Small device makers and university labs keep telling us the same thing: they measure diodes and transistors on the wafer one die at a time, moving the wafer by hand, and it eats their days. I want a semi-automatic wafer probe station. The operator sets up the first die, then the machine steps the wafer under the needles while the customer's own tester measures. Two cassettes of 25 wafers (100 mm) should run unattended; 125 and 150 mm wafers can be laid in by hand. We need four needles, each adjustable by at least 10 mm in all three directions, with the tips visible on a screen. Aim for four dies a second at 1 mm pitch, tester's time not counted, landing within 10 µm. Tests go up to 200 V DC, often with the back of the wafer as a contact. Bad dies get an ink mark, and some users want dry air blown on the die. No grease or dust on the wafer, please.

It has to stay within 1.2 x 1.2 m of floor, with the worktop under 1.3 m and the mass under 450 kg, and it must roll into place. Labs have a 220 V single-phase 10 A socket, vacuum of -80 kPa or better and dry air at 4 bar, both on Rc 1/8. The tester connects by D-sub 25 and triaxial leads. Our software runs on a 19-inch rack computer, 482.6 x 177 mm in front and 450 deep; the monitor is VESA 100. Hands will be near moving parts, so keep to the ISO 13855 distances, and nobody may be able to touch live mains.

We'd sell about 60 a year at a middle price. We have a general machine shop with sheet metal, welding and painting, and the usual outside suppliers for castings, forgings, mouldings, extrusions, printed parts, gears, ceramics, grinding and plating.

---

**What the needles ask for**

Everything hangs on one short loop: needle tip, needle holder, frame, stage, wafer. If that loop moves by 10 µm, the needle misses its place. The rest of the machine only brings wafers to it.

The first choice is what carries the needles. The cabinet's worktop would be cheapest. But the stage needs soft mounts against floor vibration, and on them it may shift by millimetres against the cabinet. So the needles stand on the stage's own base. A ribbed iron casting, 565 x 633 x 112, sits on four rubber mounts. Four 32 mm posts, 287 long, rise from it and carry a 15 mm head plate, and on that stand the needle platen and the microscope's column. The covers keep 3 mm clear all round.

For X and Y I compare ball screws with flat linear motors. A screw would reach the speed, but it adds a nut that wears over the same few millimetres and greased threads under the wafer. I take linear motors of 100 N with 1 µm scales, on size 15 rails. With about 20 kg moving, 100 N gives 5 m/s², so a 1 mm step takes 2 x √(0.001/5) = 28 ms. Both axes lie level, so neither needs a brake.

Travel is 240 in X and 320 in Y. From the probe point the chuck can go 100 left, 140 right, 230 forward and 90 back. A 150 mm wafer needs 75 each way.

Z has to be fine and must hold its place. An upright screw of 2 mm lead moves 10 µm per full step of a 200-step motor, and it would stand just where the wafer's lift pins need a fixed post. A 1:4 wedge pushed by the same screw moves 2.5 µm a step and leaves the axis free. A load of 100 N on the chuck turns the screw with only 25 N x 2 mm / 2π = 0.008 N m. The stroke is 10. At the bottom, three pins stand 7 proud of the chuck, so the loading fork can pass under the wafer.

Theta squares the die rows to X. A 0.9° motor with 25 microsteps drives 20:120 gears: 0.9 / 25 / 6 = 0.006°, or 8 µm at the edge of a 150 mm wafer. The large gear is split and sprung, so that both flanks of the pinion bear.

The chuck is gilded brass, 145 across and lapped flat to 0.01. As it is also a test contact, it sits on a 4 mm alumina ring with PEEK screws.

**Two cassettes beside one stage**

Loader and stage must share the floor. The loader's plate is 300 x 774. Lengthwise behind the base it would make 633 + 774 = 1407 mm of depth, over the limit; turned across it would fit, but the operator would have to reach over the stage to the cassettes. So it goes to the right: 565 + 300 leaves room in a cabinet 1000 wide. The computer and the electrics go underneath, in two bays.

The cassettes stand parallel, 158 apart, each on its own elevator. A plain radial arm always points away from its shoulder and would enter them about 11° askew (79 aside at 410 ahead). A third joint keeps the fork straight and also lets it turn to the chuck. The joints are bought hollow strain-wave actuators. In front of the cassettes, midway between them, a pre-aligner finds the wafer's flat.

I space the slots at 11 mm, not at the standard 4.76. Fork and tape are 1.9 thick, which leaves 8.6 mm of free height between two wafers, against 2.3 at the standard pitch. The price is a long elevator (24 x 11 = 264 of travel, and I give it 275) and a cassette of our own.

**Needles, microscope, ink**

Each needle has its own positioner, held by a magnet on a ground steel ring, with three slides of 12 mm travel. M3 screws move them by 0.5 mm a turn, against springs that take up the play. The microscope is a bought zoom lens and camera on a rack-and-pinion slide of 40 mm. Two bought inkers clamp to the same ring, and a gooseneck blows the air.

**Keeping hands out**

The operator lays single wafers in through a notch at front left. A door there would have to open for every wafer, so I fit a light curtain. It rises at 7° from the sill to the platen's front edge, so that a hand passes neither over nor under it. It drops the safety relay, which takes torque off all eleven drives. But it stands too near the stage to stop it in time, so a locked flap must replace it and be opened for every wafer after all. Apart from the tester's own voltage on chuck and needles, nothing that moves carries more than 48 V. The mains units are potted or finger-safe, as the bay's door has no lock.

An elevator's motor stalls at 140 N. Going down, up to 55 N of load adds to that, 195 N in all. So I leave 25 mm, a finger's room, behind the cassettes and under the elevator caps.

**Making sixty a year**

At this volume tooling rarely pays, so most pieces are cut, bent, milled or turned.
- The frame is sawn steel tube, 40 x 60 x 3 at the posts, welded and powder coated. Welds carry the table's load without joints that work loose in transport.
- Covers are laser-cut sheet, mostly 1.5 thick, with bends of one thickness inside radius except at the shell's rounded front edge.
- The base is cast from a cut foam pattern, which lets its pockets stand without draft. It is relieved before its pads are machined.
- Most stage and loader pieces are 6061, with the holes that must agree cut in one set-up where the shape allows.
- The fork and the chuck's ring are fired alumina, ground to thickness.

Guides, motors, drives, valves, optics, needles, computer and monitor are bought.

**Order of assembly**

Weld and coat the frame; fit casters, floor and wired partition. Set the base on its mounts, then build up Y, X, Z, theta and chuck. Build the loader on its own plate and slide it in from the front. Add posts, head plate and platen, then cables and hoses, then shell and decks. Positioners, inkers and microscope follow, then computer and cassettes. Rear panels, door and sides close it last.

**Where it stands against the brief**

- Floor, 1.2 x 1.2 m: met. It is 1005 wide over screw heads and 976 deep from stop button to test sockets, or about 1054 with the caster pedals turned outward.
- Worktop under 1.3 m: met, at 1155.
- Mass under 450 kg: met on paper. The pieces add up to 390 kg and I rate it at that, but it must still be weighed. It rolls on four swivel casters; on an uneven floor two of them may carry 195 kg each, and they are rated for 250.
- Two cassettes of 25: met; every slot reaches the fork, as they need -236 to +28 of the elevator's -241 to +34.
- 125 and 150 mm wafers by hand: met, with limits. A 150 mm wafer overhangs the chuck by 2.5 all round. A 125 mm wafer leaves the outermost groove open, so only the inner vacuum zone can hold it.
- Needle travel of 10: met, with 12 on every axis.
- Four dies a second: to be tested. A 28 ms step and two Z moves of 0.3 mm at 15 mm/s make about 70 ms, which leaves 180 ms to settle.
- Landing within 10 µm: to be tested, after the stage is mapped.
- 200 V and back contact: insulation to be tested, protection from touch missed. The needle arms can be touched from above, where no curtain guards them, so the tester must be off while needles are set. A hood over them must see to that, with a switch that takes the test voltage off when it is lifted; the microscope has to pass through it.
- View on screen, ink and air: provided.
- Clean wafer: partly met. The powered drives lie below the fork except for the elevator screws, which turn behind sheet guards; the hand-moved slides of needles and microscope stand above the chuck. So the needles' ball guides and screws run on a thin coat of low-dust cleanroom grease and the microscope's dovetail on dry film, and what they shed has to be counted on a bare wafer.
- Supplies, tester, computer and monitor: met. The bay is 576 wide between its post and the door's jamb and 458 high, for a computer of 482.6 x 177. Vacuum and air enter by Rc 1/8, the tester has a D-sub 25 and five triaxial sockets, and the monitor's holes are 100 apart. Of the socket's 220 V x 10 A = 2200 W the motors take 48 V x 7.9 A = 380 W and the monitor 25 W, which leaves about 1.8 kW for the computer, the 24 V parts and losses.
- No live mains within reach: met by potted or finger-safe parts, whose terminal holes are 3.5 mm at most, against a test finger of 12.
- ISO 13855: missed at the notch, the cassette well and the needles. Curtain and stage are less than 100 mm apart, and the stage can run about 10 mm before it is cut off. It then carries 20 kg x (0.2 m/s)² / 2 = 0.4 J, but only if the drives hold it to that speed: over half of the Y travel the motor's peak force could give it up to 300 N x 0.16 m = 48 J. So the curtain cannot be relied on. The cassette well is also open on top, with only 19.5 mm between the cassettes' outer sides and its edge. Between the needles, fingers can reach the stage through the platen's 110 mm bore. All three places go into the risk assessment, and all three need covers that stay locked until the drives stand still: in place of the curtain a flap at the notch, which also takes the test voltage off when it is opened, a hood over the well that clears a raised cassette, and the hood over the needles. Each wafer laid in by hand then costs an opening, and each change of cassettes or setting of needles a halt. Still to be worked out are the hinges and locks of all three, and the standstill signal that frees the locks. The well's hood needs room for a cassette that rises 232 above the deck, and the needles' hood must let the test leads out and the microscope through over its 40 of travel. The model that follows has neither the flap nor the hoods yet, and they must be in it before release.
- Middle price: not costed. Linear motors and three actuators are the dear items.
- Our own slot pitch means that customers must move wafers over from their usual carriers.

design.py (build123d, millimetres) builds the pieces and their assembly, and ends with product, the parts list, where each made piece names the folder of its shop programs. Its other words: bodies: what moves as one, the first standing still; joins: how the copies of a body hold; joints: a tree, each at 0 in the pose drawn; after: joints that move first; stops: copies that meet at the end of a range; loops: pins that close a linkage; couples: gears, screws, belts and cables; followers: pushed along until they touch; springs: their two ends; cables: drawn only; order: each copy with the way it comes from, and how far; show: about six seconds of the product at work; along: threaded on before the wire is fixed; edge: stands at a table's edge; yearly: how many are made in a year; spec: the ratings, loads, sizes and flows of such a product; drives: what moves each axis; tools: tool points with their payload; unit: two parts of one bought reducer or screw; harnesses: wires and cables with their ends, holds and runs, cut to length. Part 1 of 9:

FILE: design.py
"""Semi-automatic wafer probe station with a two-cassette loader. x to the right from the middle, y back from the front face, z up from the floor."""
from functools import cache
from math import acos, atan, cos, degrees, hypot, pi, radians, sin, tan

from build123d import *


WAYS = {"+X": (1, 0, 0), "-X": (-1, 0, 0), "+Y": (0, 1, 0), "-Y": (0, -1, 0), "+Z": (0, 0, 1), "-Z": (0, 0, -1)}
TURNS = {"+X": (0, 90, 0), "-X": (0, -90, 0), "+Y": (-90, 0, 0), "-Y": (90, 0, 0), "+Z": (0, 0, 0), "-Z": (180, 0, 0)}
CENTRE = [(0, 0)]
CUT = Mode.SUBTRACT


def both(half, middle=0):
    return middle - half, middle + half


def row(count, pitch, middle=0):
    return [middle + (i - (count - 1) / 2) * pitch for i in range(count)]


def grid(us, vs):
    return [(u, v) for u in us for v in vs]


def square(side, centre=(0, 0)):
    return grid(both(side / 2, centre[0]), both(side / 2, centre[1]))


def polar(radius, angle, centre=(0, 0)):
    return centre[0] + radius * cos(radians(angle)), centre[1] + radius * sin(radians(angle))


def bolt_circle(d, count, start=0, centre=(0, 0)):
    return [polar(d / 2, start + 360 * i / count, centre) for i in range(count)]


def around(centres, pattern):
    return [(a + u, b + v) for a, b in centres for u, v in pattern]


def spot(axis, level, u, v):
    """A point at a level along an axis. Across X, u and v are y and z; across Y, x and z; across Z, x and y."""
    return {"X": (level, u, v), "Y": (u, level, v), "Z": (u, v, level)}[axis]


def facing(way, level, points=CENTRE):
    """Places whose z looks that way, as a screw's head does."""
    return [Location(spot(way[1], level, *p), TURNS[way]) for p in points]


def seat(origin, x, z):
    """A place whose x and z look the ways named."""
    return Plane(origin, x_dir=WAYS[x], z_dir=WAYS[z]).location


def within(frames, places):
    """The same places in each of one or several frames."""
    frames, places = (v if isinstance(v, list) else [v] for v in (frames, places))
    return [frame * place for frame in frames for place in places]


# ---- Standard sizes
CLEAR = {2: 2.4, 2.5: 2.9, 3: 3.4, 4: 4.5, 5: 5.5, 6: 6.6, 8: 9, 10: 11}
COUNTERBORE = {3: 6, 4: 8, 5: 10, 6: 11, 8: 15}
PITCH = {2: 0.4, 2.5: 0.45, 3: 0.5, 4: 0.7, 5: 0.8, 6: 1, 8: 1.25, 10: 1.5, 16: 2}
CAP_HEAD = {2: (3.8, 1.5), 2.5: (4.5, 2), 3: (5.5, 2.5), 4: (7, 3), 5: (8.5, 4), 6: (10, 5), 8: (13, 6)}  # ISO 4762: head, key
PIPE_THREAD = (9.73, 0.907, 8.8)  # G 1/8: outside, pitch, core
PRESS = 0.02  # what a hole is smaller than the pin pressed into it
SLIP = 0.02  # what a shaft or spigot is smaller than the hole that locates it
BACKLASH = 0.04  # what a gear's teeth are cut thin
SHEET, THIN_SHEET = 1.5, 1

# ---- Main sizes
WIDTH, DEPTH, DECK = 1000, 940, 1155
HALF = WIDTH / 2
PROBE_X, PROBE_Y = -198, 360  # the point under the microscope where the needles meet
PLATEN_D = 250
COLUMN, COLUMN_R, COLUMN_Y = (70, 30), 3, 505

# ---- Frame
FRAME_BOTTOM, FRAME_TOP, TUBE_WALL = 135, 685, 3
POST, SILL_H, HEADER_H = (40, 60), 50, 40
BAY_HALF, BAY_BOTTOM, BAY_TOP = HALF - POST[0], FRAME_BOTTOM + SILL_H, FRAME_TOP - HEADER_H
POST_X, POST_YS = HALF - POST[0] / 2, (POST[1] / 2, DEPTH - POST[1] / 2)
SIDE_HALF = DEPTH / 2 - POST[1]
CROSS_X = 98  # the cross members beside the partition
TABLE_T = 6
TABLE_TOP = FRAME_TOP + TABLE_T
CORNER_PLATE = (200, 130, 10)
CASTER_X, CASTER_Y, CASTER_HOLES, CASTER_TRAIL, WHEEL_D = 340, 42, 52, 28, 75
CASTER_PLATE_T, CASTER_FORK, CASTER_AXLE = 5, (42, 33), 12  # the fork's width outside and inside
FOOT_X, FOOT_Y, FOOT_D, FOOT_LIFT = 448, 80, 70, 35
CORNER_Z = FRAME_BOTTOM - CORNER_PLATE[2]
CORNERS = [Location((sx * HALF, y, CORNER_Z + CORNER_PLATE[2] / 2), turn) for sx, y, turn in
           ((-1, 0, (0, 0, 0)), (-1, DEPTH, (180, 0, 0)), (1, 0, (0, 180, 0)), (1, DEPTH, (0, 0, 180)))]
CASTERS = facing("+Z", 0, grid(both(CASTER_X), (CASTER_Y, DEPTH - CASTER_Y)))
WHEEL = Location((CASTER_TRAIL, 0, WHEEL_D / 2), TURNS["+Y"])
FEET = grid(both(FOOT_X), (FOOT_Y, DEPTH - FOOT_Y))
LIGHT_TUBE, LIGHT_WALL = (20, 40), 2  # the frame under the covers
UNDER_DECK = DECK - SHEET
UPPER_X, UPPER_YS = HALF - SHEET - LIGHT_TUBE[0] / 2, (50, 270, DEPTH - SHEET - LIGHT_TUBE[1] / 2)
UPPER_HALF, UPPER_H = UPPER_X - LIGHT_TUBE[0] / 2, UNDER_DECK - LIGHT_TUBE[1] - TABLE_TOP
UPPER_SCREW_ZS, UPPER_SCREW_OFF = (40, 210, 380), 10
REAR_BEAM, BEARER = (80, 40), 20
REAR_BEAM_Y = DEPTH - SHEET - REAR_BEAM[0] / 2
# The bearer runs on under the work top to a post between base and loader; a second arm of it carries the notch's corner
BEARER_ARM, BEARER_POST_X, BEARER_ROOM = 60, 110, BEARER / 2 + 2
FLOOR_T, FLOOR_SCREW_OFF, FLOOR_SCREW_YS = 2, 10, row(3, 360)
FLOOR_TOP = BAY_BOTTOM + FLOOR_T
FLOOR_SCREWS, PARTITION_FEET = grid(both(POST_X - FLOOR_SCREW_OFF), FLOOR_SCREW_YS), grid([CROSS_X + FLOOR_SCREW_OFF], FLOOR_SCREW_YS)
PARTITION_X = CROSS_X + POST[0] / 2 + FLOOR_T  # the face that carries the electrics
MIDDLE = Pos(0, DEPTH / 2, 0)
TAB, TAB_HOLE, TAB_ZS = (25, 3, 40), 15, both(150)
BAY_MID = (BAY_BOTTOM + BAY_TOP) / 2
SIDE_PANELS = [seat((-HALF, DEPTH / 2, BAY_MID), "-Y", "+Z"), seat((HALF, DEPTH / 2, BAY_MID), "+Y", "+Z")]
REAR_PANEL = seat((0, DEPTH, BAY_MID), "-X", "+Z")
TABS = [panel * Location((side * half, SHEET, z), (0, 180 * (side > 0), 0))
        for panel, half in zip([*SIDE_PANELS, REAR_PANEL], (SIDE_HALF, SIDE_HALF, BAY_HALF)) for side in (-1, 1) for z in TAB_ZS]
SIDE_PANEL_SCREWS, REAR_PANEL_SCREWS = grid(both(SIDE_HALF - TAB_HOLE), TAB_ZS), grid(both(BAY_HALF - TAB_HOLE), TAB_ZS)
MOUNTS = grid((-385, 2), (75, 585))  # under the base
LOADER_X, CASSETTE_PITCH, ELEVATOR_SCREW_Y = 279, 158, 675
LOADER_BOLTS = grid(both(135, LOADER_X), (80, 410, 770))
CABLE_WINDOW, TABLE_WINDOWS = (70, 50, 15), [(-165, 816), (160, 835), (320, 835)]
FRONT_WINDOW, FRONT_WINDOW_AT = (22, 60, 10), (445, 200)  # for the front panel's cables
SLING_WINDOWS = {(250, 380): [(-192, 330)], (180, 170): grid([LOADER_X], (195, 465))}  # under the base and the loader; the bare frame is slung through them

# ---- Covers
SHELL_DEPTH, SHELL_R, LIP, SEAM, PANEL_GAP = 270, 20, 20, 0.5, 2
SHELL_H, DECK_FRONT = DECK - TABLE_TOP, SHELL_DEPTH + SHEET
NOTCH_XS, NOTCH_H, NOTCH_LIP = (-371, -44), 62, 25
POCKET, POCKET_X, POCKET_Z, POCKET_DEPTH, POCKET_FLOOR = (62, 220), 398, 845, 15, 2
CONTROL_ZS = {"switch": 63, "start": 0, "stop": -58}
CONTROLS = {name: Location((POCKET_X, POCKET_DEPTH, POCKET_Z + z), TURNS["-Y"]) for name, z in CONTROL_ZS.items()}
BUTTON_STROKE = 3
KEYPAD, KEYPAD_AT, KEYPAD_STUDS, KEYS_Y = (140, 216), (274, 128), grid(both(58), both(92)), -8
MAT, MAT_AT, MOUSE_AT = (205, 300, 3), (93, 235), (88, 200)
LID_X, LID_Y = 50, 776  # the seams round the loader's deck
OPENING, OPENING_Y, COLLAR_H = (318, 210), 585, 13
DECK_SCREW_DROP, DECK_SCREW_YS, DECK_SCREW_XS = 12, (310, 530, 745, 805, 905), row(4, 290)
DECK_SIDES = [place for way, x in (("-X", -HALF), ("+X", HALF)) for place in facing(way, x, grid(DECK_SCREW_YS, [DECK - DECK_SCREW_DROP]))]
SWAY = 3  # the least room between the covers and what floats on the rubber mounts
GUARD_XS, GUARD_YS, GUARD_ZS = (-365, -262), (267, 315), (1120, 1161.5)
# A light curtain behind the notch's lips rises from the sill to the platen's front edge, so that a hand passes neither under nor over it
CURTAIN, CURTAIN_Y, CURTAIN_DROP, CURTAIN_RISE, BEAM_STUDS = (250, 26, 13), 143, 43.5, 7, grid(both(40), [29])
BEAM_SEATS = [Location((x, CURTAIN_Y, DECK - CURTAIN_DROP), (CURTAIN_RISE, 0, 0)) * seat((0, 0, 0), *ways) for x, ways in zip(NOTCH_XS, (("-Y", "-X"), ("+Y", "+X")))]
CHEEK_SCREWS = grid([y - UPPER_SCREW_OFF for y in UPPER_YS[:2]], UPPER_SCREW_ZS)
UPPER_SIDE_SCREWS = grid([y + UPPER_SCREW_OFF for y in UPPER_YS[1:]], UPPER_SCREW_ZS)
UPPER_REAR_SCREWS = grid(both(UPPER_X), [z + 20 for z in UPPER_SCREW_ZS])
ON_TABLE, ON_DECK = Pos(0, 0, TABLE_TOP), Pos(0, 0, DECK)
NOZZLE_AT, NOZZLE_SCREWS = (-371, 332), grid(both(9), [0])
BLOW_VALVE_AT, BLOW_VALVE_SCREWS = (-368, 470), grid(both(18), [0])
DECK_GROMMETS, DECK_CABLE_HOLE, LAMP_CABLE_HOLE = grid((-430, -20), [655]), 25, 12

# ---- Door
DOOR_XS, DOOR_T, DOOR_GAP, FACING_T = (119, 457), 24, 1.6, 2
DOOR_H = BAY_TOP - BAY_BOTTOM - 2 * DOOR_GAP
PIVOT_X, PIVOT_Y, DOOR_SWING = 430, 12, 135
CHANNEL_BOTTOM, CHANNEL_TOP, CHANNEL_W = 139, 364, 80  # the left edge of the diagonal channel
JAMB_DEPTH, JAMB_RELIEF = 95, 12
DOOR_GRIP = (48, 110)  # a recess in the jamb lets the fingers behind the door's edge
DOOR_STOP = (15, 3, 80)  # on the open bay's post, for a second door
CATCH_AT, CATCH_SCREWS = (160, 38), grid(both(16), [0])
INTERLOCK, INTERLOCK_AT, INTERLOCK_KEY_AT, INTERLOCK_SCREWS = (36, 13), (230, 42), (230, 16), grid(both(11), [0])
DOOR = Pos(PIVOT_X, PIVOT_Y, BAY_BOTTOM + DOOR_GAP)

# ---- Monitor, lamp, computer
PEDESTAL, PEDESTAL_T, PEDESTAL_X, PEDESTAL_Y = (142, 50, 400), 2, -92, 910
PEDESTAL_AT, PEDESTAL_FOOT_T, PEDESTAL_BORE = Pos(PEDESTAL_X, PEDESTAL_Y, DECK), 6, 34
PEDESTAL_BOLTS, PEDESTAL_SCREWS = grid(both(52), both(12)), grid([13], (170, 370))
PEDESTAL_WINDOW, PEDESTAL_WINDOW_AT = (54, 32, 12), [(0, 130)]  # for the monitor's cables
PEDESTAL_SIDES = within(PEDESTAL_AT, facing("-X", -PEDESTAL[0] / 2, PEDESTAL_SCREWS) + facing("+X", PEDESTAL[0] / 2, PEDESTAL_SCREWS))
MONITOR, MONITOR_Z, VESA = (365, 55, 330), 330, square(100)  # VESA 100, M4
SCREEN, SCREEN_AT, SCREEN_DEPTHS = (338, 298), [(0, 2)], (4, 6)
LAMP_AT, LAMP_D, LAMP_POLE, LAMP_BODY, LAMP_TIER, LAMP_BAND = (-382, 885), 50, 99, 124, 58, 11
LAMP, LAMP_SCREWS = Pos(*LAMP_AT, DECK), bolt_circle(32, 3, 90)
LAMP_TIERS = [LAMP * Pos(0, 0, LAMP_POLE + LAMP_BODY + i * (LAMP_TIER + LAMP_BAND)) for i in range(3)]
COMPUTER, COMPUTER_AT, COMPUTER_FACE, COMPUTER_FEET = (430, 450, 177), (-154, 77), 482.6, 10  # 19-inch rack, 4U

# ---- The rear panel's fittings, as seen from behind
FAN_AT, FAN_HOLES, FAN_T, GUARD_WIRE = (-320, 110), 105, 25, 1.6
INLET_AT, INLET_SCREWS = (-200, -150), grid(both(20), [0])
TESTER_AT, TESTER_SCREWS = (-200, -60), grid(both(23.5), [0])  # D-sub 25
PORTS_AT = [(-330, -150), (-380, -150)]  # Rc 1/8: vacuum, air
BAFFLE, BAFFLE_AT = (90, 448), Pos(PARTITION_X - FLOOR_T - SEAM, DEPTH - SHEET, BAY_MID)  # it laps the partition, and shuts the mains off from the open bay

# ---- Bought guides, motors and ball screws
GUIDES = {15: {"rail": (15, 12.5), "pitch": 60, "m": 4, "sunk": 5.3, "block": (56, 34), "under": 4.5, "high": 24, "holes": square(26), "deep": 6},
          12: {"rail": (12, 8), "pitch": 25, "m": 3, "sunk": 4.5, "block": (45, 27), "under": 3, "high": 13, "holes": square(20), "deep": 3.5},  # as MGN12H
          9: {"rail": (9, 6.5), "pitch": 20, "m": 3, "sunk": 3.5, "block": (29, 20), "under": 2, "high": 10, "holes": grid(both(5), both(7.5)), "deep": 3}}  # as MGN9C
STEPPERS = {17: {"side": 42, "holes": square(31), "m": 3, "pilot": 22}, 23: {"side": 57, "holes": square(47.1), "m": 4, "pilot": 38.1}}  # NEMA 17, 23
BALL_NUTS = {8: {"lead": 2, "body": 16, "long": 26, "flange": (29, 20), "holes": grid(both(5.75), both(10))},
             12: {"lead": 20, "body": 20, "long": 40, "flange": (37, 24), "holes": grid(both(7.25), both(12.5))}}
NUT_FLANGE, BUFFER, SENSOR, SENSOR_HOLE = 5, (10, 8), (28, 12, 10), [(6, 0)]
SENSOR_SPOT, SENSOR_GAP, DOG = -8, 2, (22, 10)  # a flat sensor reads steel over its top face, at the end away from its screw


def rail_holes(size, length):
    pitch = GUIDES[size]["pitch"]
    return grid(row(int((length - 12) // pitch) + 1, pitch), [0])


def rail_screws(size, length):
    return facing("+Z", GUIDES[size]["rail"][1] - GUIDES[size]["sunk"], rail_holes(size, length))


# ---- XY stage
CHUCK_X, CHUCK_Y, CHUCK_TOP = -186, 300, 1087
STAGE_X, STAGE_Y, X_TRAVEL, Y_TRAVEL = -178, 290, 240, 320  # the middle of the travel
MOUNT = (50, 25)
BASE_XS, BASE_YS, BASE_H, BASE_SKIN, BASE_WALL, BASE_PAD = (-296, 269), (-278, 355), 112, 22, 11, 4
SHOULDER, RAIL_GROOVE, CHANNEL = 2, GUIDES[15]["rail"][0] + 0.1, (60, 10)  # the rails' grooves; the magnet track's channel
BASE_TOP = TABLE_TOP + MOUNT[1] + BASE_H
AIR = GUIDES[15]["high"] - SHOULDER  # between a bed and its carriage
Y_CARRIAGE, X_CARRIAGE = (450, 190, 30), (170, 190, 16)
TRACK, MAGNET_W, COIL, COIL_HOLES = (56, 9), 34, (100, 56, 22), grid(both(20), both(15))
SIDE_LANE, HEAD_HOLES, DOG_HOLES = 87, grid(both(12), [0]), grid(both(6), [0])
AXIS_STOP, AXIS_STOP_HOLES, BUFFER_Z = (12, 56, 48), grid([6], both(18)), 40
BASE_AT = Pos(STAGE_X, STAGE_Y, BASE_TOP)
Y_CARRIAGE_AT = Pos(STAGE_X, CHUCK_Y, BASE_TOP + AIR + Y_CARRIAGE[2])
Z_FLOOR = BASE_TOP + 2 * AIR + Y_CARRIAGE[2] + X_CARRIAGE[2]
Z_UNIT = Pos(CHUCK_X, CHUCK_Y, Z_FLOOR)


def linear_axis(bed, turn, now, travel, carriage, gauge, wheelbase, rail, track):
    """The places of a linear-motor axis's parts; z = 0 is the face of its bed."""
    fixed = bed * Rot(0, 0, turn)
    moving = fixed * Pos(now, 0, 0)
    ends = [Rot(0, 0, 180), Rot(0, 0, 0)]
    return {"fixed": fixed, "turn": turn, "rail": rail, "track": track, "gauge": gauge, "range": [-travel / 2 - now, travel / 2 - now],
            "rails": within(fixed, facing("+Z", -SHOULDER, grid([0], both(gauge / 2)))),
            "magnets": fixed * Pos(0, 0, -CHANNEL[1]), "scale": fixed * Pos(0, -SIDE_LANE, 0),
            "stops": within(within(fixed, ends), Pos((travel + carriage) / 2 + BUFFER[1], 0, -CHANNEL[1])),
            "sensors": within(within(fixed * Pos(0, SIDE_LANE, 0), ends), Pos(travel / 2 + 16, 0, 0)),
            "blocks": within(moving, facing("+Z", -SHOULDER, grid(both(wheelbase / 2), both(gauge / 2)))),
            "coil": moving * Pos(0, 0, AIR), "head": moving * Pos(0, -SIDE_LANE, AIR), "dog": moving * Pos(0, SIDE_LANE, AIR)}


def track_holes(length):
    return grid(row(length // 60, 60), both(22))


def plan(places, pattern, origin=Pos(0, 0, 0)):
    """Where a hole pattern of parts at those places lies, seen from above, about an origin."""
    return [(round(p.position.X, 4), round(p.position.Y, 4)) for p in within(within(origin.inverse(), places), facing("+Z", 0, pattern))]


Y_AXIS = linear_axis(BASE_AT, 90, CHUCK_Y - STAGE_Y, Y_TRAVEL, Y_CARRIAGE[1], gauge=280, wheelbase=120, rail=520, track=420)
X_AXIS = linear_axis(Y_CARRIAGE_AT, 0, CHUCK_X - STAGE_X, X_TRAVEL, X_CARRIAGE[0], gauge=116, wheelbase=100, rail=400, track=360)
STOP_BUFFER = Location((0, 0, BUFFER_Z), TURNS["-X"])
Y_CHAIN_RISE, X_CHAIN_RISE, CHAIN_REACH, CHAIN_FEET, CHAIN_TROUGH, SHELF_T = 18, 44, 26, grid(both(8), [0]), 30, 2
Y_CHAIN_BRACKET = Y_CARRIAGE_AT * Location((10 - Y_CARRIAGE[0] / 2, 80, 0), (0, 0, 90))
X_CHAIN_BRACKET = Z_UNIT * Pos(-35, SIDE_LANE, 0)
CHAIN_ENDS = [Pos(0, STAGE_Y - CHUCK_Y, -Y_CARRIAGE[2] - AIR - CHANNEL[1]) * Y_CHAIN_BRACKET * Pos(0, CHAIN_REACH, 0), Y_CHAIN_BRACKET * Pos(0, CHAIN_REACH, Y_CHAIN_RISE),
              Pos(STAGE_X - CHUCK_X, 0, SHELF_T - X_CARRIAGE[2] - AIR) * X_CHAIN_BRACKET * Pos(0, CHAIN_REACH, 0), X_CHAIN_BRACKET * Pos(0, CHAIN_REACH, X_CHAIN_RISE)]
CHAIN_LANE = both(CHAIN_TROUGH / 2, CHAIN_ENDS[0].position.X - STAGE_X)
CHAIN_SHELF_SCREWS = grid(row(3, 70, 38), [SIDE_LANE])
SHIELD_ZS, SHIELD_SIDE_SCREWS, SHIELD_REAR_SCREWS = (-22, 283), grid((60, 290), [-13]), grid((-200, -70, 200), [-13])
# A folding cover roofs the Y axis's rails, track and scale under the notch, from a plate on the base's front to the carriage; its legs glide on the rails' pads.
WAY_COVER, WAY_FOLDS, WAY_FOLD, WAY_PLATE_SCREWS = (360, 70), 7, 30, grid(both(110), [-13])
WAY_COVER_AT, WAY_COVER_OPEN = BASE_AT * Pos(0, BASE_YS[0], 0), CHUCK_Y - Y_CARRIAGE[1] / 2 - STAGE_Y - BASE_YS[0]
BASE_RIB_YS, BASE_EARTH = (-70, 170), [(40, -80)]
HEAD_POSTS = [(-454, 320), (-454, 620), (71, 420), (71, 620)]

# ---- Z and theta, about the chuck's axis, from the X carriage's face
Z_RANGE, WEDGE_RUN = (-9, 1), 4
WEDGE, WEDGE_FOOT, WEDGE_GAUGE, WEDGE_RAIL, SLOPE_RAIL = (90, 30, 40), (50, 86, 7), 58, 100, 90
SLOPE_ANGLE, WEDGE_X = degrees(atan(1 / WEDGE_RUN)), -WEDGE_RUN * sum(Z_RANGE) / 2
WEDGE_AT = Pos(WEDGE_X, 0, GUIDES[12]["high"])
SLOPE = Location((0, 0, WEDGE[2]), (0, SLOPE_ANGLE, 0))
SLOPE_BLOCK = WEDGE_AT * SLOPE * Pos(-WEDGE_X / cos(radians(SLOPE_ANGLE)), 0, 0)
WEDGE_RAILS = facing("+Z", 0, grid([0], both(WEDGE_GAUGE / 2)))
WEDGE_SCREWS = around(grid([0], both(WEDGE_GAUGE / 2)), GUIDES[12]["holes"])
Z_SCREW_Z, MOTOR_WALL_T, EAR_H, MOTOR_WALL_FEET = 30, 10, 10, grid([5], both(33))
MOTOR_WALL_AT = Pos(-X_CARRIAGE[0] / 2, 0, 0)
# Z's stops are two buffers that the wedge meets, with a quarter of the lift's force: 750 N at most.
WEDGE_STOP, WEDGE_STOP_FEET, WEDGE_STOP_AT, WEDGE_BUFFER_ZS = (40, 26), grid([MOTOR_WALL_T / 2], both(13)), Rot(0, 0, 180) * MOTOR_WALL_AT, (49, 19)
WEDGE_BUFFER = (X_CARRIAGE[0] - WEDGE[0] - WEDGE_RUN * (Z_RANGE[1] - Z_RANGE[0])) / 2 - MOTOR_WALL_T
WEDGE_BUFFERS = [Z_UNIT * wall * Location((MOTOR_WALL_T, 0, z), TURNS["+X"]) for wall, z in zip((MOTOR_WALL_AT, WEDGE_STOP_AT), WEDGE_BUFFER_ZS)]
Z_MOTOR = Z_UNIT * MOTOR_WALL_AT * Location((0, 0, Z_SCREW_Z), TURNS["+X"])
Z_NUT = Z_UNIT * Location((WEDGE_X - WEDGE[0] / 2 - NUT_FLANGE, 0, Z_SCREW_Z), TURNS["+X"])
SHORT_SCREW = 115
LIFT_BLOCK, LIFT_TOP, LIFT_PLATE_T, LIFT_PLATE_SCREWS = (90, 100, 65), 99, 12, grid(both(36), both(41))
LIFT_AT, SLOPE_GRIP = Z_UNIT * Pos(0, 0, LIFT_TOP), 5
LIFT_GROOVE = (GUIDES[12]["rail"][0] + 0.1, 1)  # each lift rail is pushed against one edge of its groove
LIFT_GUIDE_XS, LIFT_GUIDE_Z, LIFT_GRIP = both(25), LIFT_TOP - LIFT_BLOCK[2] / 2, 9
LIFT_RAILS = [seat((x, side * LIFT_BLOCK[1] / 2, LIFT_GUIDE_Z), "+Z", way) for side, way in ((-1, "-Y"), (1, "+Y")) for x in LIFT_GUIDE_XS]
LIFT_BLOCKS = within(LIFT_RAILS, Pos(sum(Z_RANGE) / 2, 0, 0))
SIDE_PLATE_T, SIDE_PLATE_FEET, SIDE_PLATE_DOWELS, COVER_SCREWS = 12, grid(both(50), [0]), grid(both(20), [0]), grid(both(25), [0])
SIDE_PLATES = grid([0], both(LIFT_BLOCK[1] / 2 + GUIDES[12]["high"] + SIDE_PLATE_T / 2))
# Only the front plate is dowelled; the rear one finds its place on the guide blocks, within 0.25, before its feet are tightened.
DATUM_DOWELS = around(SIDE_PLATES[:1], SIDE_PLATE_DOWELS)
BRIDGE, BRIDGE_ROOM, BRIDGE_SEAT, PIN_POST = (8, 6), 1.5, 18, 45  # the bridge lies in a slot of each side plate and carries only the lift pins
BRIDGE_Z = LIFT_TOP + Z_RANGE[0] - BRIDGE_ROOM - BRIDGE[1]
THETA_RING, THETA_OUTER_HOLES, THETA_INNER_HOLES = (20, 70, 12), bolt_circle(57, 6), bolt_circle(28, 6)
THETA_MODULE, THETA_TEETH, PINION_TEETH, THETA_FACE, THETA_SWING = 1, 120, 20, (2, 10), 25
# The wheel is split: three springs turn its upper half against the lower with 0.3 N m, so that both flanks of the pinion bear.
THETA_SPLIT, SPLIT_CIRCLE, SPLIT_POCKET, THETA_MARK = sum(THETA_FACE) / 2, 82, (6.5, 2, 2.55), [(-54.5, 0)]
SPLIT_SCREWS, SPLIT_SPRINGS = bolt_circle(SPLIT_CIRCLE, 3, 90), [Rot(0, 0, angle) * Pos(SPLIT_CIRCLE / 2, 0, 0) for angle in row(3, 120, 150)]
THETA_SPRING = {"wire": 0.4, "outer": 5, "active_coils": 10, "free_length": 22, "fitted_length": 12}
SHOULDER_SCREW = {"head": (7, 1.8), "shoulder": (4, 4.08), "thread": (3, 4.5)}  # DIN 923 M3 x 4
THETA_MOTOR_X = THETA_MODULE * (THETA_TEETH + PINION_TEETH) / 2
THETA_MOTOR, WHEEL_AT = LIFT_AT * Pos(THETA_MOTOR_X, 0, 0), LIFT_AT * Pos(0, 0, THETA_RING[2])
Z_HOME = Z_UNIT * Location((-68, 0, THIN_SHEET), (0, 0, 180))  # the wedge's tail covers it only with the chuck down, so Z homes away from the needles
THETA_HOME, THETA_BRACKET_HOLES = LIFT_AT * seat((THETA_MARK[0][0], -SENSOR_SPOT, 0), "+Y", "+Z"), grid(both(20, -SENSOR_SPOT), [LIFT_PLATE_T / 2])
CUP_GROOVE, CUP_GROOVE_ZS = 1.5, (-11, -7)  # under the rim; the carrier's set screws bear on its 45 degree flank and draw the carrier down
CUP_D, CUP_PLAY, LIFT_PINS, SPIDER_T = 66, 0.06, bolt_circle(40, 3), 5

# ---- Chuck and stage cover
CHUCK_D, CHUCK_T, INSULATOR_T, CARRIER_D, CARRIER_T = 145, 13, 4, 140, 8
CHUCK_GROOVE = (1, 0.4)
CHUCK_ZONES = {200: (10, 30, 44), 218: (57, 68)}  # a port's angle: the radii of its grooves
# The chuck is levelled to the XY travel on three set screws, each locked by the PEEK screw beside it: 5 degrees of one tilt it 0.008 in 100
CHUCK_AT, CHUCK_CIRCLE, LEVELLING_GAP = Pos(CHUCK_X, CHUCK_Y, CHUCK_TOP), 110, 0.5
CHUCK_SCREWS, LEVELLING_SCREWS = bolt_circle(CHUCK_CIRCLE, 3, 30), bolt_circle(CHUCK_CIRCLE, 3, 40)
CHUCK_PORTS = [Rot(0, 0, angle) * Location((CHUCK_D / 2, 0, -7), TURNS["+X"]) for angle in CHUCK_ZONES]
CHUCK_ELBOWS = within(CHUCK_AT, [port * Rot(0, 0, lean) for port, lean in zip(CHUCK_PORTS, (0, 25))])  # both stay under the chuck's face, clear of the needles
CHUCK_LUG = Rot(0, 0, 236) * seat((CHUCK_D / 2, 0, -7), "-Y", "+X") * Rot(0, 0, 45)  # the chuck's test lead leaves under the elbows
CARRIER_Z = CHUCK_TOP - CHUCK_T - INSULATOR_T - LEVELLING_GAP - CARRIER_T
CARRIER_AT, CARRIER_FLAT = Pos(CHUCK_X, CHUCK_Y, CARRIER_Z), 68
CARRIER_SET_SCREWS = [Rot(0, 0, angle) * Location((CUP_D / 2 - CUP_PLAY + 5, 0, -8), TURNS["+X"]) for angle in (90, 210, 330)]
COVER_XS, COVER_HALF, COVER_Z = (-125, 105), 90, 125.5

# ---- Head plate and platen, about the probe point
PROBE = Pos(PROBE_X, PROBE_Y, DECK)
PLATEN_T, PLATEN_BORE, PLATEN_FRONT, PLATEN_SPACER, PLATEN_SCREWS = 14, 110, 88, 11, bolt_circle(210, 3, 90)
HEAD_TOP, HEAD_T, HEAD_XS, HEAD_YS, HEAD_POST_D = DECK - PLATEN_T - PLATEN_SPACER, 15, (-274, 287), (-70, 278), 32
HEAD_POST_RELIEF = (7.6, 3)
HEAD_AT = Pos(PROBE_X, PROBE_Y, HEAD_TOP)
GUARD_SCREWS, GUARD_SPACER = [(-352, 300), (-320, 300)], 30
COLUMN_H, COLUMN_BOLTS = 205, grid(both(22), [COLUMN_Y - PROBE_Y])

# ---- Probe positioners: x toward the probe point, z from the platen
POSITIONER_ANGLES, POSITIONER_R, FINE_TRAVEL = (5, 60, 120, 175), 104, 12
POSITIONERS = [PROBE * Rot(0, 0, angle) * Location((POSITIONER_R, 0, 0), (0, 0, 180)) for angle in POSITIONER_ANGLES]
# Each slide runs on a preloaded ball guide; a spring of 3 to 12 N draws its screw's collar against the bed's wall.
LUG, FINE_T, BED_WALL, SPRING_POCKET, FINE_NUT, SLIDE_GAP = (30, 24), 10, 4, 16, 8, 0.5
BED_IN = (LUG[0] + FINE_TRAVEL) / 2
BED_OUT, BED_FLOOR = BED_IN + BED_WALL, -FINE_T / 2 - GUIDES[9]["high"]
FINE_AXES = {"x": seat((0, 0, 29), "-Y", "-X"), "y": seat((0, 0, 53), "-X", "+Y"), "z": seat((51.5, 0, 33), "-Y", "+Z")}  # z looks at the knob, y away from the bed's floor
FINE_GUIDE, FINE_RAIL, FINE_GRIP, FINE_THREAD = seat((0, BED_FLOOR, 0), "+Z", "+Y"), 40, 5.5, (-17, -40)
FINE_STOP = FINE_GUIDE * Pos(-(GUIDES[9]["block"][0] + FINE_TRAVEL + 3) / 2, 0, 0)  # a pin that the guide's block meets
FINE_PLACES = within(POSITIONERS, list(FINE_AXES.values()))
POT_MAGNET = (40, 8)
PROBE_LEAN, PROBE_REACH, PROBE_ARM, NEEDLE_SEAT = 14, 84.5, (-82.5, 12), (0.6, 7)
# The needle is a cantilever of 0.9 N/mm: 0.05 of overtravel presses with 0.045 N and scrubs 0.011.
NEEDLE_D, NEEDLE_BEAM, NEEDLE_SLOPE, NEEDLE_TIP, NEEDLE_POINT = 0.5, 14, 5, 1.25, 0.7
PROBE_ARM_AT, ARM_BUSH = Location((63.5, 0, 17), (0, -PROBE_LEAN, 0)), (6, 14)
NEEDLE_KNEE = Pos((PROBE_ARM_AT * Pos(0, 0, -PROBE_REACH)).position)
FINE_SPRING = {"wire": 0.7, "outer": 6.5, "active_coils": 15, "free_length": 32, "fitted_length": FINE_TRAVEL / 2 + SPRING_POCKET}
CLIP_GROOVE, CLIP_AT = (1.9, 0.6), -BED_WALL - 0.1  # DIN 6799, inside the spring: it keeps the screw from being drawn out
LEAD_FINGER = (7, 20)  # the test lead is tied to it, ahead of its solder joint
INKER_ANGLES, INKER_LEAN, INKER_TIP, INKER_CLAMP_R, INKER_HOLDER_T = (260, 310), 18, (4, 0, -67), 68, 8
# An inker's tip stands 0.35 over the wafer at probing height. A ring nut on its holder sets that, 2 up or down, and a set screw locks its neck
INKER_NECK, INKER_THREAD, INKER_NUT, INKER_NUT_Z, INKER_SCREW_Z = 5, (6, 0.5, 79, 86), (10, 6), 77, 2.5
INKER_SEATS = [PROBE * Rot(0, 0, angle) for angle in INKER_ANGLES]
INKER_AT = Location(INKER_TIP, (0, INKER_LEAN, 0))
INKER_NECK_R = INKER_TIP[0] + (INKER_SCREW_Z - INKER_TIP[2]) * tan(radians(INKER_LEAN))

# ---- Microscope, about its axis, from the top of its ring
SCOPE, SCOPE_ROUND = PROBE * Pos(0, 0, 120), 2
RING_D, RING_BORE, RING_H, ADAPTER_FLANGE, LENS_SEAT = 98, 76, 25, 5, 50
RING_SEAM, RING_SEAM_Z, RING_SEAM_ARC, SEAM_SAW = (1, 0.8), -13, (150, 240), 10  # a line round the ring: width and depth, start and sweep
RING_SEAM_R = (RING_D + SEAM_SAW) / 2 - RING_SEAM[1]
RING_SCREWS = [Rot(0, 0, angle) * Location((RING_BORE / 2 + 10, 0, -8), TURNS["+X"]) for angle in (270, 30, 150)]
CAMERA_TUBE, CAMERA_TUBE_BORE, CAMERA_TUBE_SEAT, LENS_COLLAR, LENS_TOP = (60, 209), 54, 16, (55, 15), 145
FOCUS_TRAVEL, FOCUS_Z, FOCUS_SLIDE_YS, DOVETAIL = 40, 35, (80, 96), (24, 8)  # the dovetail's neck and depth, 60 degrees
FOCUS_BLOCK, FOCUS_BOLTS = (68, 50), grid(both(24), both(16, FOCUS_Z))
FOCUS_BACK = COLUMN_Y - PROBE_Y - COLUMN[1] / 2
RACK, RACK_SUNK, RACK_TEETH, FOCUS_MODULE, FOCUS_TEETH = (8, 10, 60), 4, 23, 0.8, 18
DOVETAIL_Y = FOCUS_SLIDE_YS[1] + DOVETAIL[1]
GIB_T, GIB_ROOM, GIB_SEAT, GIB_SCREWS = 4, 4.2, 17.3, grid([DOVETAIL_Y - DOVETAIL[1] / 2], both(22, FOCUS_Z))  # two set screws in its dimples take up the play
GIB_SECTION = [(DOVETAIL[0] / 2 + off + depth * tan(radians(30)), FOCUS_SLIDE_YS[1] + depth) for off, depth in ((0, 0.5), (GIB_T, 0.5), (GIB_T, DOVETAIL[1]), (0, DOVETAIL[1]))]
FOCUS_Y = DOVETAIL_Y - RACK_SUNK + RACK[1] + FOCUS_MODULE * (FOCUS_TEETH / 2 - 1)
FOCUS_TURN = degrees(FOCUS_TRAVEL / (FOCUS_MODULE * FOCUS_TEETH))
FOCUS_SHAFT = SCOPE * seat((0, FOCUS_Y, FOCUS_Z), "-Y", "+X")
RACK_SCREWS, RACK_SCREW_SUNK, RING_BOLTS = grid([0], both(22, FOCUS_Z)), 4, grid([0], (-18.5, -6.5))
FOCUS_STOPS = grid([10], both((FOCUS_BLOCK[1] + FOCUS_TRAVEL + CAP_HEAD[3][0]) / 2, FOCUS_Z))
KNOB, KNOB_SCREW_Z, KNOB_GAP, THRUST_WASHER = (52, 22), 14, 0.6, 1.6
# A spring in the right knob presses both thrust washers with 110 N: they drag with 0.3 N m, against 0.17 N m from the microscope's weight
FOCUS_SPRING = {"wire": 1.6, "outer": 13, "active_coils": 2.5, "free_length": 15.5, "fitted_length": 9.5}
KNOB_POCKET = (FOCUS_SPRING["outer"] + 0.5, FOCUS_SPRING["fitted_length"] + THRUST_WASHER - KNOB_GAP)
FOCUS_BORE, SHAFT_FLATS, FLUTE_D, FLUTES = 6, (8.5, *both(FOCUS_BLOCK[0] / 2 + KNOB_SCREW_Z + 1)), 4, bolt_circle(KNOB[0] + 2.4, 20, 9)
KNOBS = [FOCUS_SHAFT * Rot(turn, 0, 0) * Pos(0, 0, FOCUS_BLOCK[0] / 2 + THRUST_WASHER + gap) for turn, gap in ((180, 0), (0, KNOB_GAP))]

# ---- Blow nozzle
NOZZLE_BLOCK, GOOSE_RISE, GOOSE_R, GOOSE_BEND, GOOSE_SLEEVE = (30, 22, 21), 25, 43, 142, 44
GOOSE_AT, NOZZLE_PORT = Pos(*NOZZLE_AT, DECK + NOZZLE_BLOCK[2]), 9.5
NOZZLE_ELBOW = seat((NOZZLE_AT[0], NOZZLE_AT[1] + NOZZLE_BLOCK[1] / 2, DECK + NOZZLE_PORT), "+Z", "+Y")
ELBOW_MOUTH = Location((0, -16, 9), TURNS["-Y"])
GOOSE_END = Location((GOOSE_R, 0, GOOSE_RISE), (0, GOOSE_BEND, 0)) * Pos(-GOOSE_R, 0, 0)
NOZZLE_PLACE = GOOSE_AT * GOOSE_END * Pos(0, 0, GOOSE_SLEEVE)

# ---- Cassettes
WAFER_D, WAFER_T, WAFER_FLAT = 100, 0.525, 32.5  # SEMI M1
CASSETTE_Y, CASSETTE_Z, CASSETTE_W, CASSETTE_YS = 580, 1036, 121, (-50, 45)
CASSETTE_BASE_T, CASSETTE_SIDE, CASSETTE_TOP_T = 8, (16, 303), 4
SLOTS, SLOT_PITCH, SLOT_H, SLOT_FLOOR, SLOT_END = 25, 11, 6, WAFER_D / 2 + 1, 24
CASSETTE_SIDE_X, CASSETTE_SCREW_YS = (CASSETTE_W - CASSETTE_SIDE[0]) / 2, both(32, -2.5)
CASSETTE_PINS, PIN_LEAD_IN = {8: (-30, -2.5), 12: (30, -2.5)}, 3  # coned and of two diameters, so that it seats one way only
MAPPING_ANGLE = 60
SEAT_PIN = [polar(WAFER_D / 2 - 5, MAPPING_ANGLE)]  # the height of its top tells the mapping laser that a cassette is there and seated
CASSETTE_SCREWS = grid(both(CASSETTE_SIDE_X), CASSETTE_SCREW_YS)
LANES = facing("+Z", 0, grid(both(CASSETTE_PITCH / 2, LOADER_X), [0]))
CASSETTES = within(LANES, Pos(0, CASSETTE_Y, CASSETTE_Z))

# ---- Elevators and the arm's lift
PLATE_T, WALL_T, RIB, RIB_WALL_ZS, RIB_FOOT_YS = 12, 15, (48, 190), (40, 165), (13, 37)
LOADER_Z = TABLE_TOP + PLATE_T
LOADER = Pos(LOADER_X, 0, LOADER_Z)
SLIDE, SLIDE_SCREWS, CAP_SCREWS = (60, 72), grid(both(18), [0]), grid(both(15), [0])
SLIDE_OUT = GUIDES[15]["high"] + PLATE_T / 2  # from a wall's face to the middle of its slide
ELEVATOR_RANGE, ELEVATOR_WALL_Y, ELEVATOR_RAIL, ELEVATOR_RIB_XS = (-241, 34), 736, 340, both(38)
FINGER_GAP = 25  # ISO 13854: between table and cap, and between a cassette's back and all that it passes
ELEVATOR_CAP_Z, ELEVATOR_BLOCK_Z = CASSETTE_Z + ELEVATOR_RANGE[1] + FINGER_GAP, CASSETTE_Z - PLATE_T - SLIDE[1] / 2
ELEVATOR_RAIL_Z = ELEVATOR_BLOCK_Z + sum(ELEVATOR_RANGE) / 2
ELEVATOR_RAILS, ELEVATOR_BLOCKS = (within(LANES, seat((0, ELEVATOR_WALL_Y, z), "+Z", "-Y")) for z in (ELEVATOR_RAIL_Z, ELEVATOR_BLOCK_Z))
MOTOR_PLATE, MOTOR_PLATE_SCREWS = (96, 78, 5), grid(both(40), both(25))
ELEVATOR_MOTORS = within(LANES, Pos(0, ELEVATOR_SCREW_Y, LOADER_Z - MOTOR_PLATE[2]))
ELEVATOR_NUTS = within(LANES, seat((0, ELEVATOR_SCREW_Y, CASSETTE_Z - PLATE_T), "+Y", "-Z"))
ELEVATOR_CAPS, CAP_REACH = within(LANES, Pos(0, ELEVATOR_SCREW_Y, ELEVATOR_CAP_Z)), ELEVATOR_WALL_Y + WALL_T / 2 - ELEVATOR_SCREW_Y
ELEVATOR_WALL_FEET, HOME_X, CAP_BUFFER_Y = grid(row(4, 60), [ELEVATOR_WALL_Y + WALL_T / 2]), 24, 28
CAP_HALF, CAP_NOSE, CAP_WING, TOP_BEARING_SEAT = 22, -17, (86, 6, 35), 22 - PRESS / 4  # bearing 608, M7
# A mapping laser hangs under each cap's wing and looks level at the cassette's axis; every slot, and the seat pin, passes its beam.
LASER, LASER_HOLES, LASER_REACH = (31, 22, 11), grid(both(12.7), [0]), 134
MAPPING_SENSOR = Location((0, CASSETTE_Y - ELEVATOR_SCREW_Y, -LASER[2]), (0, 0, MAPPING_ANGLE + 90)) * Pos(0, -LASER_REACH, 0)
# A channel hangs from each cap through the table, between ball screw and wafers; one sheet closes the well over both drives.
GREASE_GUARD, GREASE_GUARD_HOLES = (2 * CAP_HALF, 7, 335), grid(both(15), [PLATE_T / 2])
WELL_COVER, WELL_SPACERS = (OPENING[0] + 22, CASSETTE_Y + CASSETTE_YS[1] + FINGER_GAP, 720), [(-14, 26), (40, 13)]
WELL_COVER_AT = Pos(LOADER_X, 0, ELEVATOR_CAP_Z + PLATE_T + GUARD_SPACER)
ARM_RANGE, ARM_WALL_Y, ARM_WALL_XS, ARM_RAIL, SHELF_TOP, ARM_SCREW = (-14, 6), 100, (-78, 34), 100, 1013, (-55, 150)
ARM_BLOCK_Z = SHELF_TOP - PLATE_T - SLIDE[1] / 2
ARM_CAP_Z = ARM_BLOCK_Z + GUIDES[15]["block"][0] / 2 + ARM_RANGE[1] + BUFFER[1]
ARM_BRACKET_Z = ARM_BLOCK_Z - SLIDE[1] / 2 + ARM_RANGE[0] - BUFFER[1] - PLATE_T
ARM_RAIL_AT, ARM_BLOCK = (seat((LOADER_X, ARM_WALL_Y, z), "+Z", "+Y") for z in (ARM_CAP_Z - ARM_RAIL / 2, ARM_BLOCK_Z))
ARM_MOTOR = Pos(LOADER_X + ARM_SCREW[0], ARM_SCREW[1], ARM_BRACKET_Z)
ARM_NUT = seat((LOADER_X + ARM_SCREW[0], ARM_SCREW[1], SHELF_TOP - PLATE_T), "+X", "-Z")
ARM_CAP_AT, ARM_CAP_BUFFER_Y = Pos(LOADER_X, ARM_WALL_Y - WALL_T / 2, ARM_CAP_Z), 25.5
ARM_WALL_FEET, ARM_BRACKET_XS = grid((-60, 20), [ARM_WALL_Y - WALL_T / 2]), (-64, -22)
RIBS = [LOADER * Pos(x, ELEVATOR_WALL_Y + WALL_T, 0) for x in ELEVATOR_RIB_XS] + [LOADER * Location((0, ARM_WALL_Y - WALL_T, 0), (0, 0, 180))]
LOADER_HOMES = within(LANES, seat((HOME_X, ELEVATOR_WALL_Y, CASSETTE_Z + ELEVATOR_RANGE[1] - 16), "+Z", "-Y")) + [seat((LOADER_X + HOME_X, ARM_WALL_Y, ARM_BRACKET_Z + 22), "-Z", "+Y")]
# A steel dog behind each slide passes its sensor: the elevators' 9 under their top, the arm lift's 7 over its bottom.
HOME_DOG_H, HOME_DOG_SEATS = GUIDES[15]["high"] - SENSOR[2] - SENSOR_GAP, [(side * (SLIDE[1] - DOG[0]) / 2, -side * HOME_X) for side in (1, -1)]
HOME_DOGS = within(ELEVATOR_BLOCKS, Pos(*HOME_DOG_SEATS[0], GUIDES[15]["high"])) + [ARM_BLOCK * Pos(*HOME_DOG_SEATS[1], GUIDES[15]["high"])]

# ---- Three-link arm and pre-aligner
ACTUATORS = {11: {"flange": 60, "body": 56, "holes": square(49.5), "m": 4, "output": 44, "circle": bolt_circle(33, 6, 30)},
             8: {"flange": 50, "body": 46, "holes": square(41), "m": 3, "output": 34, "circle": bolt_circle(25.5, 6, 30)}}
ACTUATOR_FLANGE, ACTUATOR_H, LINK, LINK_T, HAND, HAND_T = 8, 13, 140, 14, 170, 10
LINK_END, HANGER_T, HANGER_SCREWS = LINK + 31, 2, grid(both(8), [LINK_T / 2])
SHOULDER_Y, ALIGNER_Y, UNION_H = 170, 455, 14
ARM_FOLD = degrees(acos((ALIGNER_Y - HAND - SHOULDER_Y) / 2 / LINK))
SHOULDER_CASE = Pos(LOADER_X, SHOULDER_Y, SHELF_TOP)
UPPER_ARM = SHOULDER_CASE * Location((0, 0, ACTUATOR_H), (0, 0, 90 - ARM_FOLD))
ELBOW_CASE = UPPER_ARM * Pos(LINK, 0, LINK_T)
FOREARM = ELBOW_CASE * Location((0, 0, ACTUATOR_H), (0, 0, 2 * ARM_FOLD))
WRIST_CASE = FOREARM * Pos(LINK, 0, LINK_T)
HAND_AT = WRIST_CASE * Location((0, 0, ACTUATOR_H), (0, 0, -ARM_FOLD))
HAND_SEAL, SEAL_GROOVE = (8, 1.5), (2.2, 1.1)  # an O-ring round the wrist's bore; its groove's width and depth
FORK_HEEL, FORK_SHANK, TAPE_T = 26, 40, 0.1  # the tape that shuts the fork's groove is also its gasket on the hand
FORK_AT, FORK_T, FORK_SCREWS, FORK_PORT, FORK_PAD, HAND_END = HAND_AT * Pos(0, 0, HAND_T + TAPE_T), 1.8, grid((34, 56), both(12)), 45, 132, 65
ALIGNER, ALIGNER_PLATE_T, ALIGNER_POST_Y, ALIGNER_BOLTS = Pos(LOADER_X, ALIGNER_Y, 1050), 10, 44, grid(both(11), [0])
EDGE_SENSOR_SCREWS = grid(both(17), [61])

# ---- Electrics on the partition, placed by y and z; vacuum set on the floor
ELECTRICS = seat((PARTITION_X, 0, 0), "+Y", "+X")
DIN_RAIL, DIN_AT, DIN_SCREWS = (540, 35, 7.5), (360, 555), grid(row(3, 255), [0])  # EN 60715 top hat
RAIL_UNITS = {"Breaker": {"y": 127, "size": (36, 85, 68), "ways": row(2, 18)},
              "Terminal strip": {"y": 256, "size": (211, 52, 48), "ways": row(34, 6.2)},
              "Contactor": {"y": 386, "size": (45, 77, 86), "ways": row(7, 6)},
              "Safety relay": {"y": 449, "size": (67.5, 99, 110), "ways": row(16, 4.1)},
              "Control supply": {"y": 518, "size": (40, 125, 113), "ways": row(7, 5)},
              "Drive supply": {"y": 588, "size": (63, 125, 113), "ways": row(7, 6.35)}}
DIN_PLACES, WIRE_ENTRY = {name: ELECTRICS * Pos(unit["y"], DIN_AT[1], DIN_RAIL[2]) for name, unit in RAIL_UNITS.items()}, 22.5
DUCT, DUCTS_AT, DUCT_SCREWS, DUCT_SLOTS = (760, 40, 60), grid([DEPTH / 2], (222, 445)), grid(row(3, 340), [0]), row(54, 14)
DUCTS, BROKEN_FINGERS = within(ELECTRICS, facing("+Z", 0, DUCTS_AT)), (6, 7, 8, 38)  # fingers are broken out for the cords
SERVO_DRIVE, SERVO_DRIVES = (36, 100, 125), grid(row(2, 42, 134), [333])
SMALL_DRIVE, SMALL_DRIVES = (26, 100, 76), grid(row(9, 42, 407), [333])
DRIVE_SOCKETS = {name: seat((0, WAYS[way][1] * SMALL_DRIVE[1] / 2, z), "+Z", way)
                 for name, way, z in (("motor", "+Y", 40), ("scale", "+Y", 21), ("power", "-Y", 35), ("logic", "-Y", 80))}

DRIVE_PLUGS = {"Servo drive": {"motor": "pluggable 5.08 3", "scale": "pluggable 3.81 4", "power": "pluggable 5.08 2", "logic": "pluggable 3.81 8"},  # no two of a drive are alike
               "Small drive": {"motor": "pluggable 3.81 6", "power": "pluggable 5.08 12"}}
MAINS_FILTER, MAINS_FILTER_AT, FILTER_TERMINAL, FILTER_WAYS, INLET_LEADS = (50, 65, 40), [(810, 333)], (8, 16, 12), grid(row(2, 20), [30]), row(3, 9)
PARTITION_WINDOW, PARTITION_WINDOWS = (70, 40, 15), grid([660], (333, 276))  # mains above, data below
EARTH_STUDS = [(750, 330), (750, 370), (645, 615)]  # the incoming earth, to the terminals, to the frame
BOARD, BOARD_CORNER, BOARD_AT, BOARD_HOLES, BOARD_LIFT = (160, 100, 1.6), 2, (740, 545), grid(both(75), both(45)), 6
BOARD_INPUTS = {"vacuum": 1, "edge": 1, "mapping 1": 0.8, "mapping 2": 0.8,  # watts
                **dict.fromkeys(("elevator home 1", "elevator home 2", "arm home", "limit 1", "limit 2", "limit 3", "limit 4", "z home", "theta home"), 0.3),
                "fork vacuum": 0.3, "aligner vacuum": 0.3}
BOARD_OUTPUTS = {**dict.fromkeys(("valve 1", "valve 2", "valve 3", "valve 4", "brake 1", "brake 2", "inker 1", "inker 2"), 2), "blow": 3}
TOWER_LINES, TESTER_LINES = {"red": 1.4, "amber": 1.4, "green": 1.4, "buzzer": 0.8}, ["tester 5V", "end of test", "bin 1", "bin 2", "tester 0V", "start"]
BOARD_HEADERS = dict(zip([*BOARD_INPUTS, "enable", *BOARD_OUTPUTS, "tower", "tester"],
                         grid(row(13, 11.5), [37]) + grid([-71], row(3, 11.5, 3)) + grid([*row(9, 11.5, -11.5), 52], [-37]) + [(71, 0)]))
BOARD_PLUGS = {name: f"J{k}" for start, names in ((1, ("supply", "card", "tester", "tower", "enable")), (11, BOARD_INPUTS), (31, BOARD_OUTPUTS)) for k, name in enumerate(names, start)}
MANIFOLD, MANIFOLD_AT, MANIFOLD_SCREWS = (130, 72, 25), (270, 130), grid(both(57), [-12])
MANIFOLD_PLACE, VALVE_XS, VALVE_SCREWS, VALVE_H, GALLERY = Pos(*MANIFOLD_AT, FLOOR_TOP), row(4, 24), [(-4.5, -13), (4.5, 13)], 16, (5, 10)
MANIFOLD_ELBOWS = [MANIFOLD_PLACE * seat((x, -MANIFOLD[1] / 2, GALLERY[1]), "-X", "-Y") for x in VALVE_XS]
SENSE_PORTS = grid([VALVE_XS[0], *VALVE_XS[2:]], [-24])  # behind the valves of the chuck's inner zone, the fork and the pre-aligner
GRIP_SWITCHES = within(MANIFOLD_PLACE, facing("+Z", MANIFOLD[2], SENSE_PORTS[1:]))
GAUGE_ELBOW, FILTER_PLACE = MANIFOLD_PLACE * Location((*SENSE_PORTS[0], MANIFOLD[2]), (0, 0, -90)), MANIFOLD_PLACE * Location((MANIFOLD[0] / 2, *GALLERY), TURNS["+X"])

# ---- Earth points; z is the stud's axis, x the way the strap leaves
STUD_FLANGE, LUG_T, LOCK_WASHER, TABLE_EARTHS = 1, 1, (5.3, 10, 0.6), [(457, 140), (-230, 675), (-400, 800)]
COVER_WASHER = (4.3, 8, 0.5)
WELD_STUDS = {  # name: the copy that it is welded to, its place
    "frame": ("Side rail-3", seat((CROSS_X + POST[0] / 2, 745, FRAME_TOP - HEADER_H / 2), "-Y", "+X")),
    "post": ("Post-3", seat((POST_X - 13, POST[1], BAY_MID + TAB_ZS[1]), "-Z", "+Y")),
    "sill": ("Sill-2", seat((-60, 900, BAY_BOTTOM), "+X", "+Z")),
    "door": ("Door pan-1", seat((370, FACING_T + SHEET, BAY_MID + TAB_ZS[1]), "-Z", "+Y")),
    "shell": ("Front shell-1", seat((466, SHEET, 780), "-Z", "+Y")),
    "rear panel": ("Lower rear panel-1", seat((40, DEPTH - SHEET, 280), "-Z", "-Y")),
    "socket panel": ("Upper rear panel-1", seat((TABLE_EARTHS[2][0], DEPTH - SHEET, 780), "-Z", "-Y"))}
CLINCH_STUDS = [seat((PARTITION_X, *at), way, "+X") for at, way in zip(EARTH_STUDS, ("-Z", "+Z", "+Y"))]
EARTH_SCREWS = {"base": BASE_AT * seat(spot("Y", BASE_YS[1], *BASE_EARTH[0]), "-X", "+Y"),
                "table front": seat((*TABLE_EARTHS[0], TABLE_TOP), "-Y", "+Z"), "table rear": seat((*TABLE_EARTHS[1], TABLE_TOP), "+X", "+Z"),
                "table left": seat((*TABLE_EARTHS[2], TABLE_TOP), "+Y", "+Z")}
NUT_LUGS = within(CLINCH_STUDS + [place * Pos(0, 0, STUD_FLANGE) for _, place in WELD_STUDS.values()], Pos(0, 0, LUG_T))
SCREW_LUGS = within(list(EARTH_SCREWS.values()), Pos(0, 0, LUG_T))
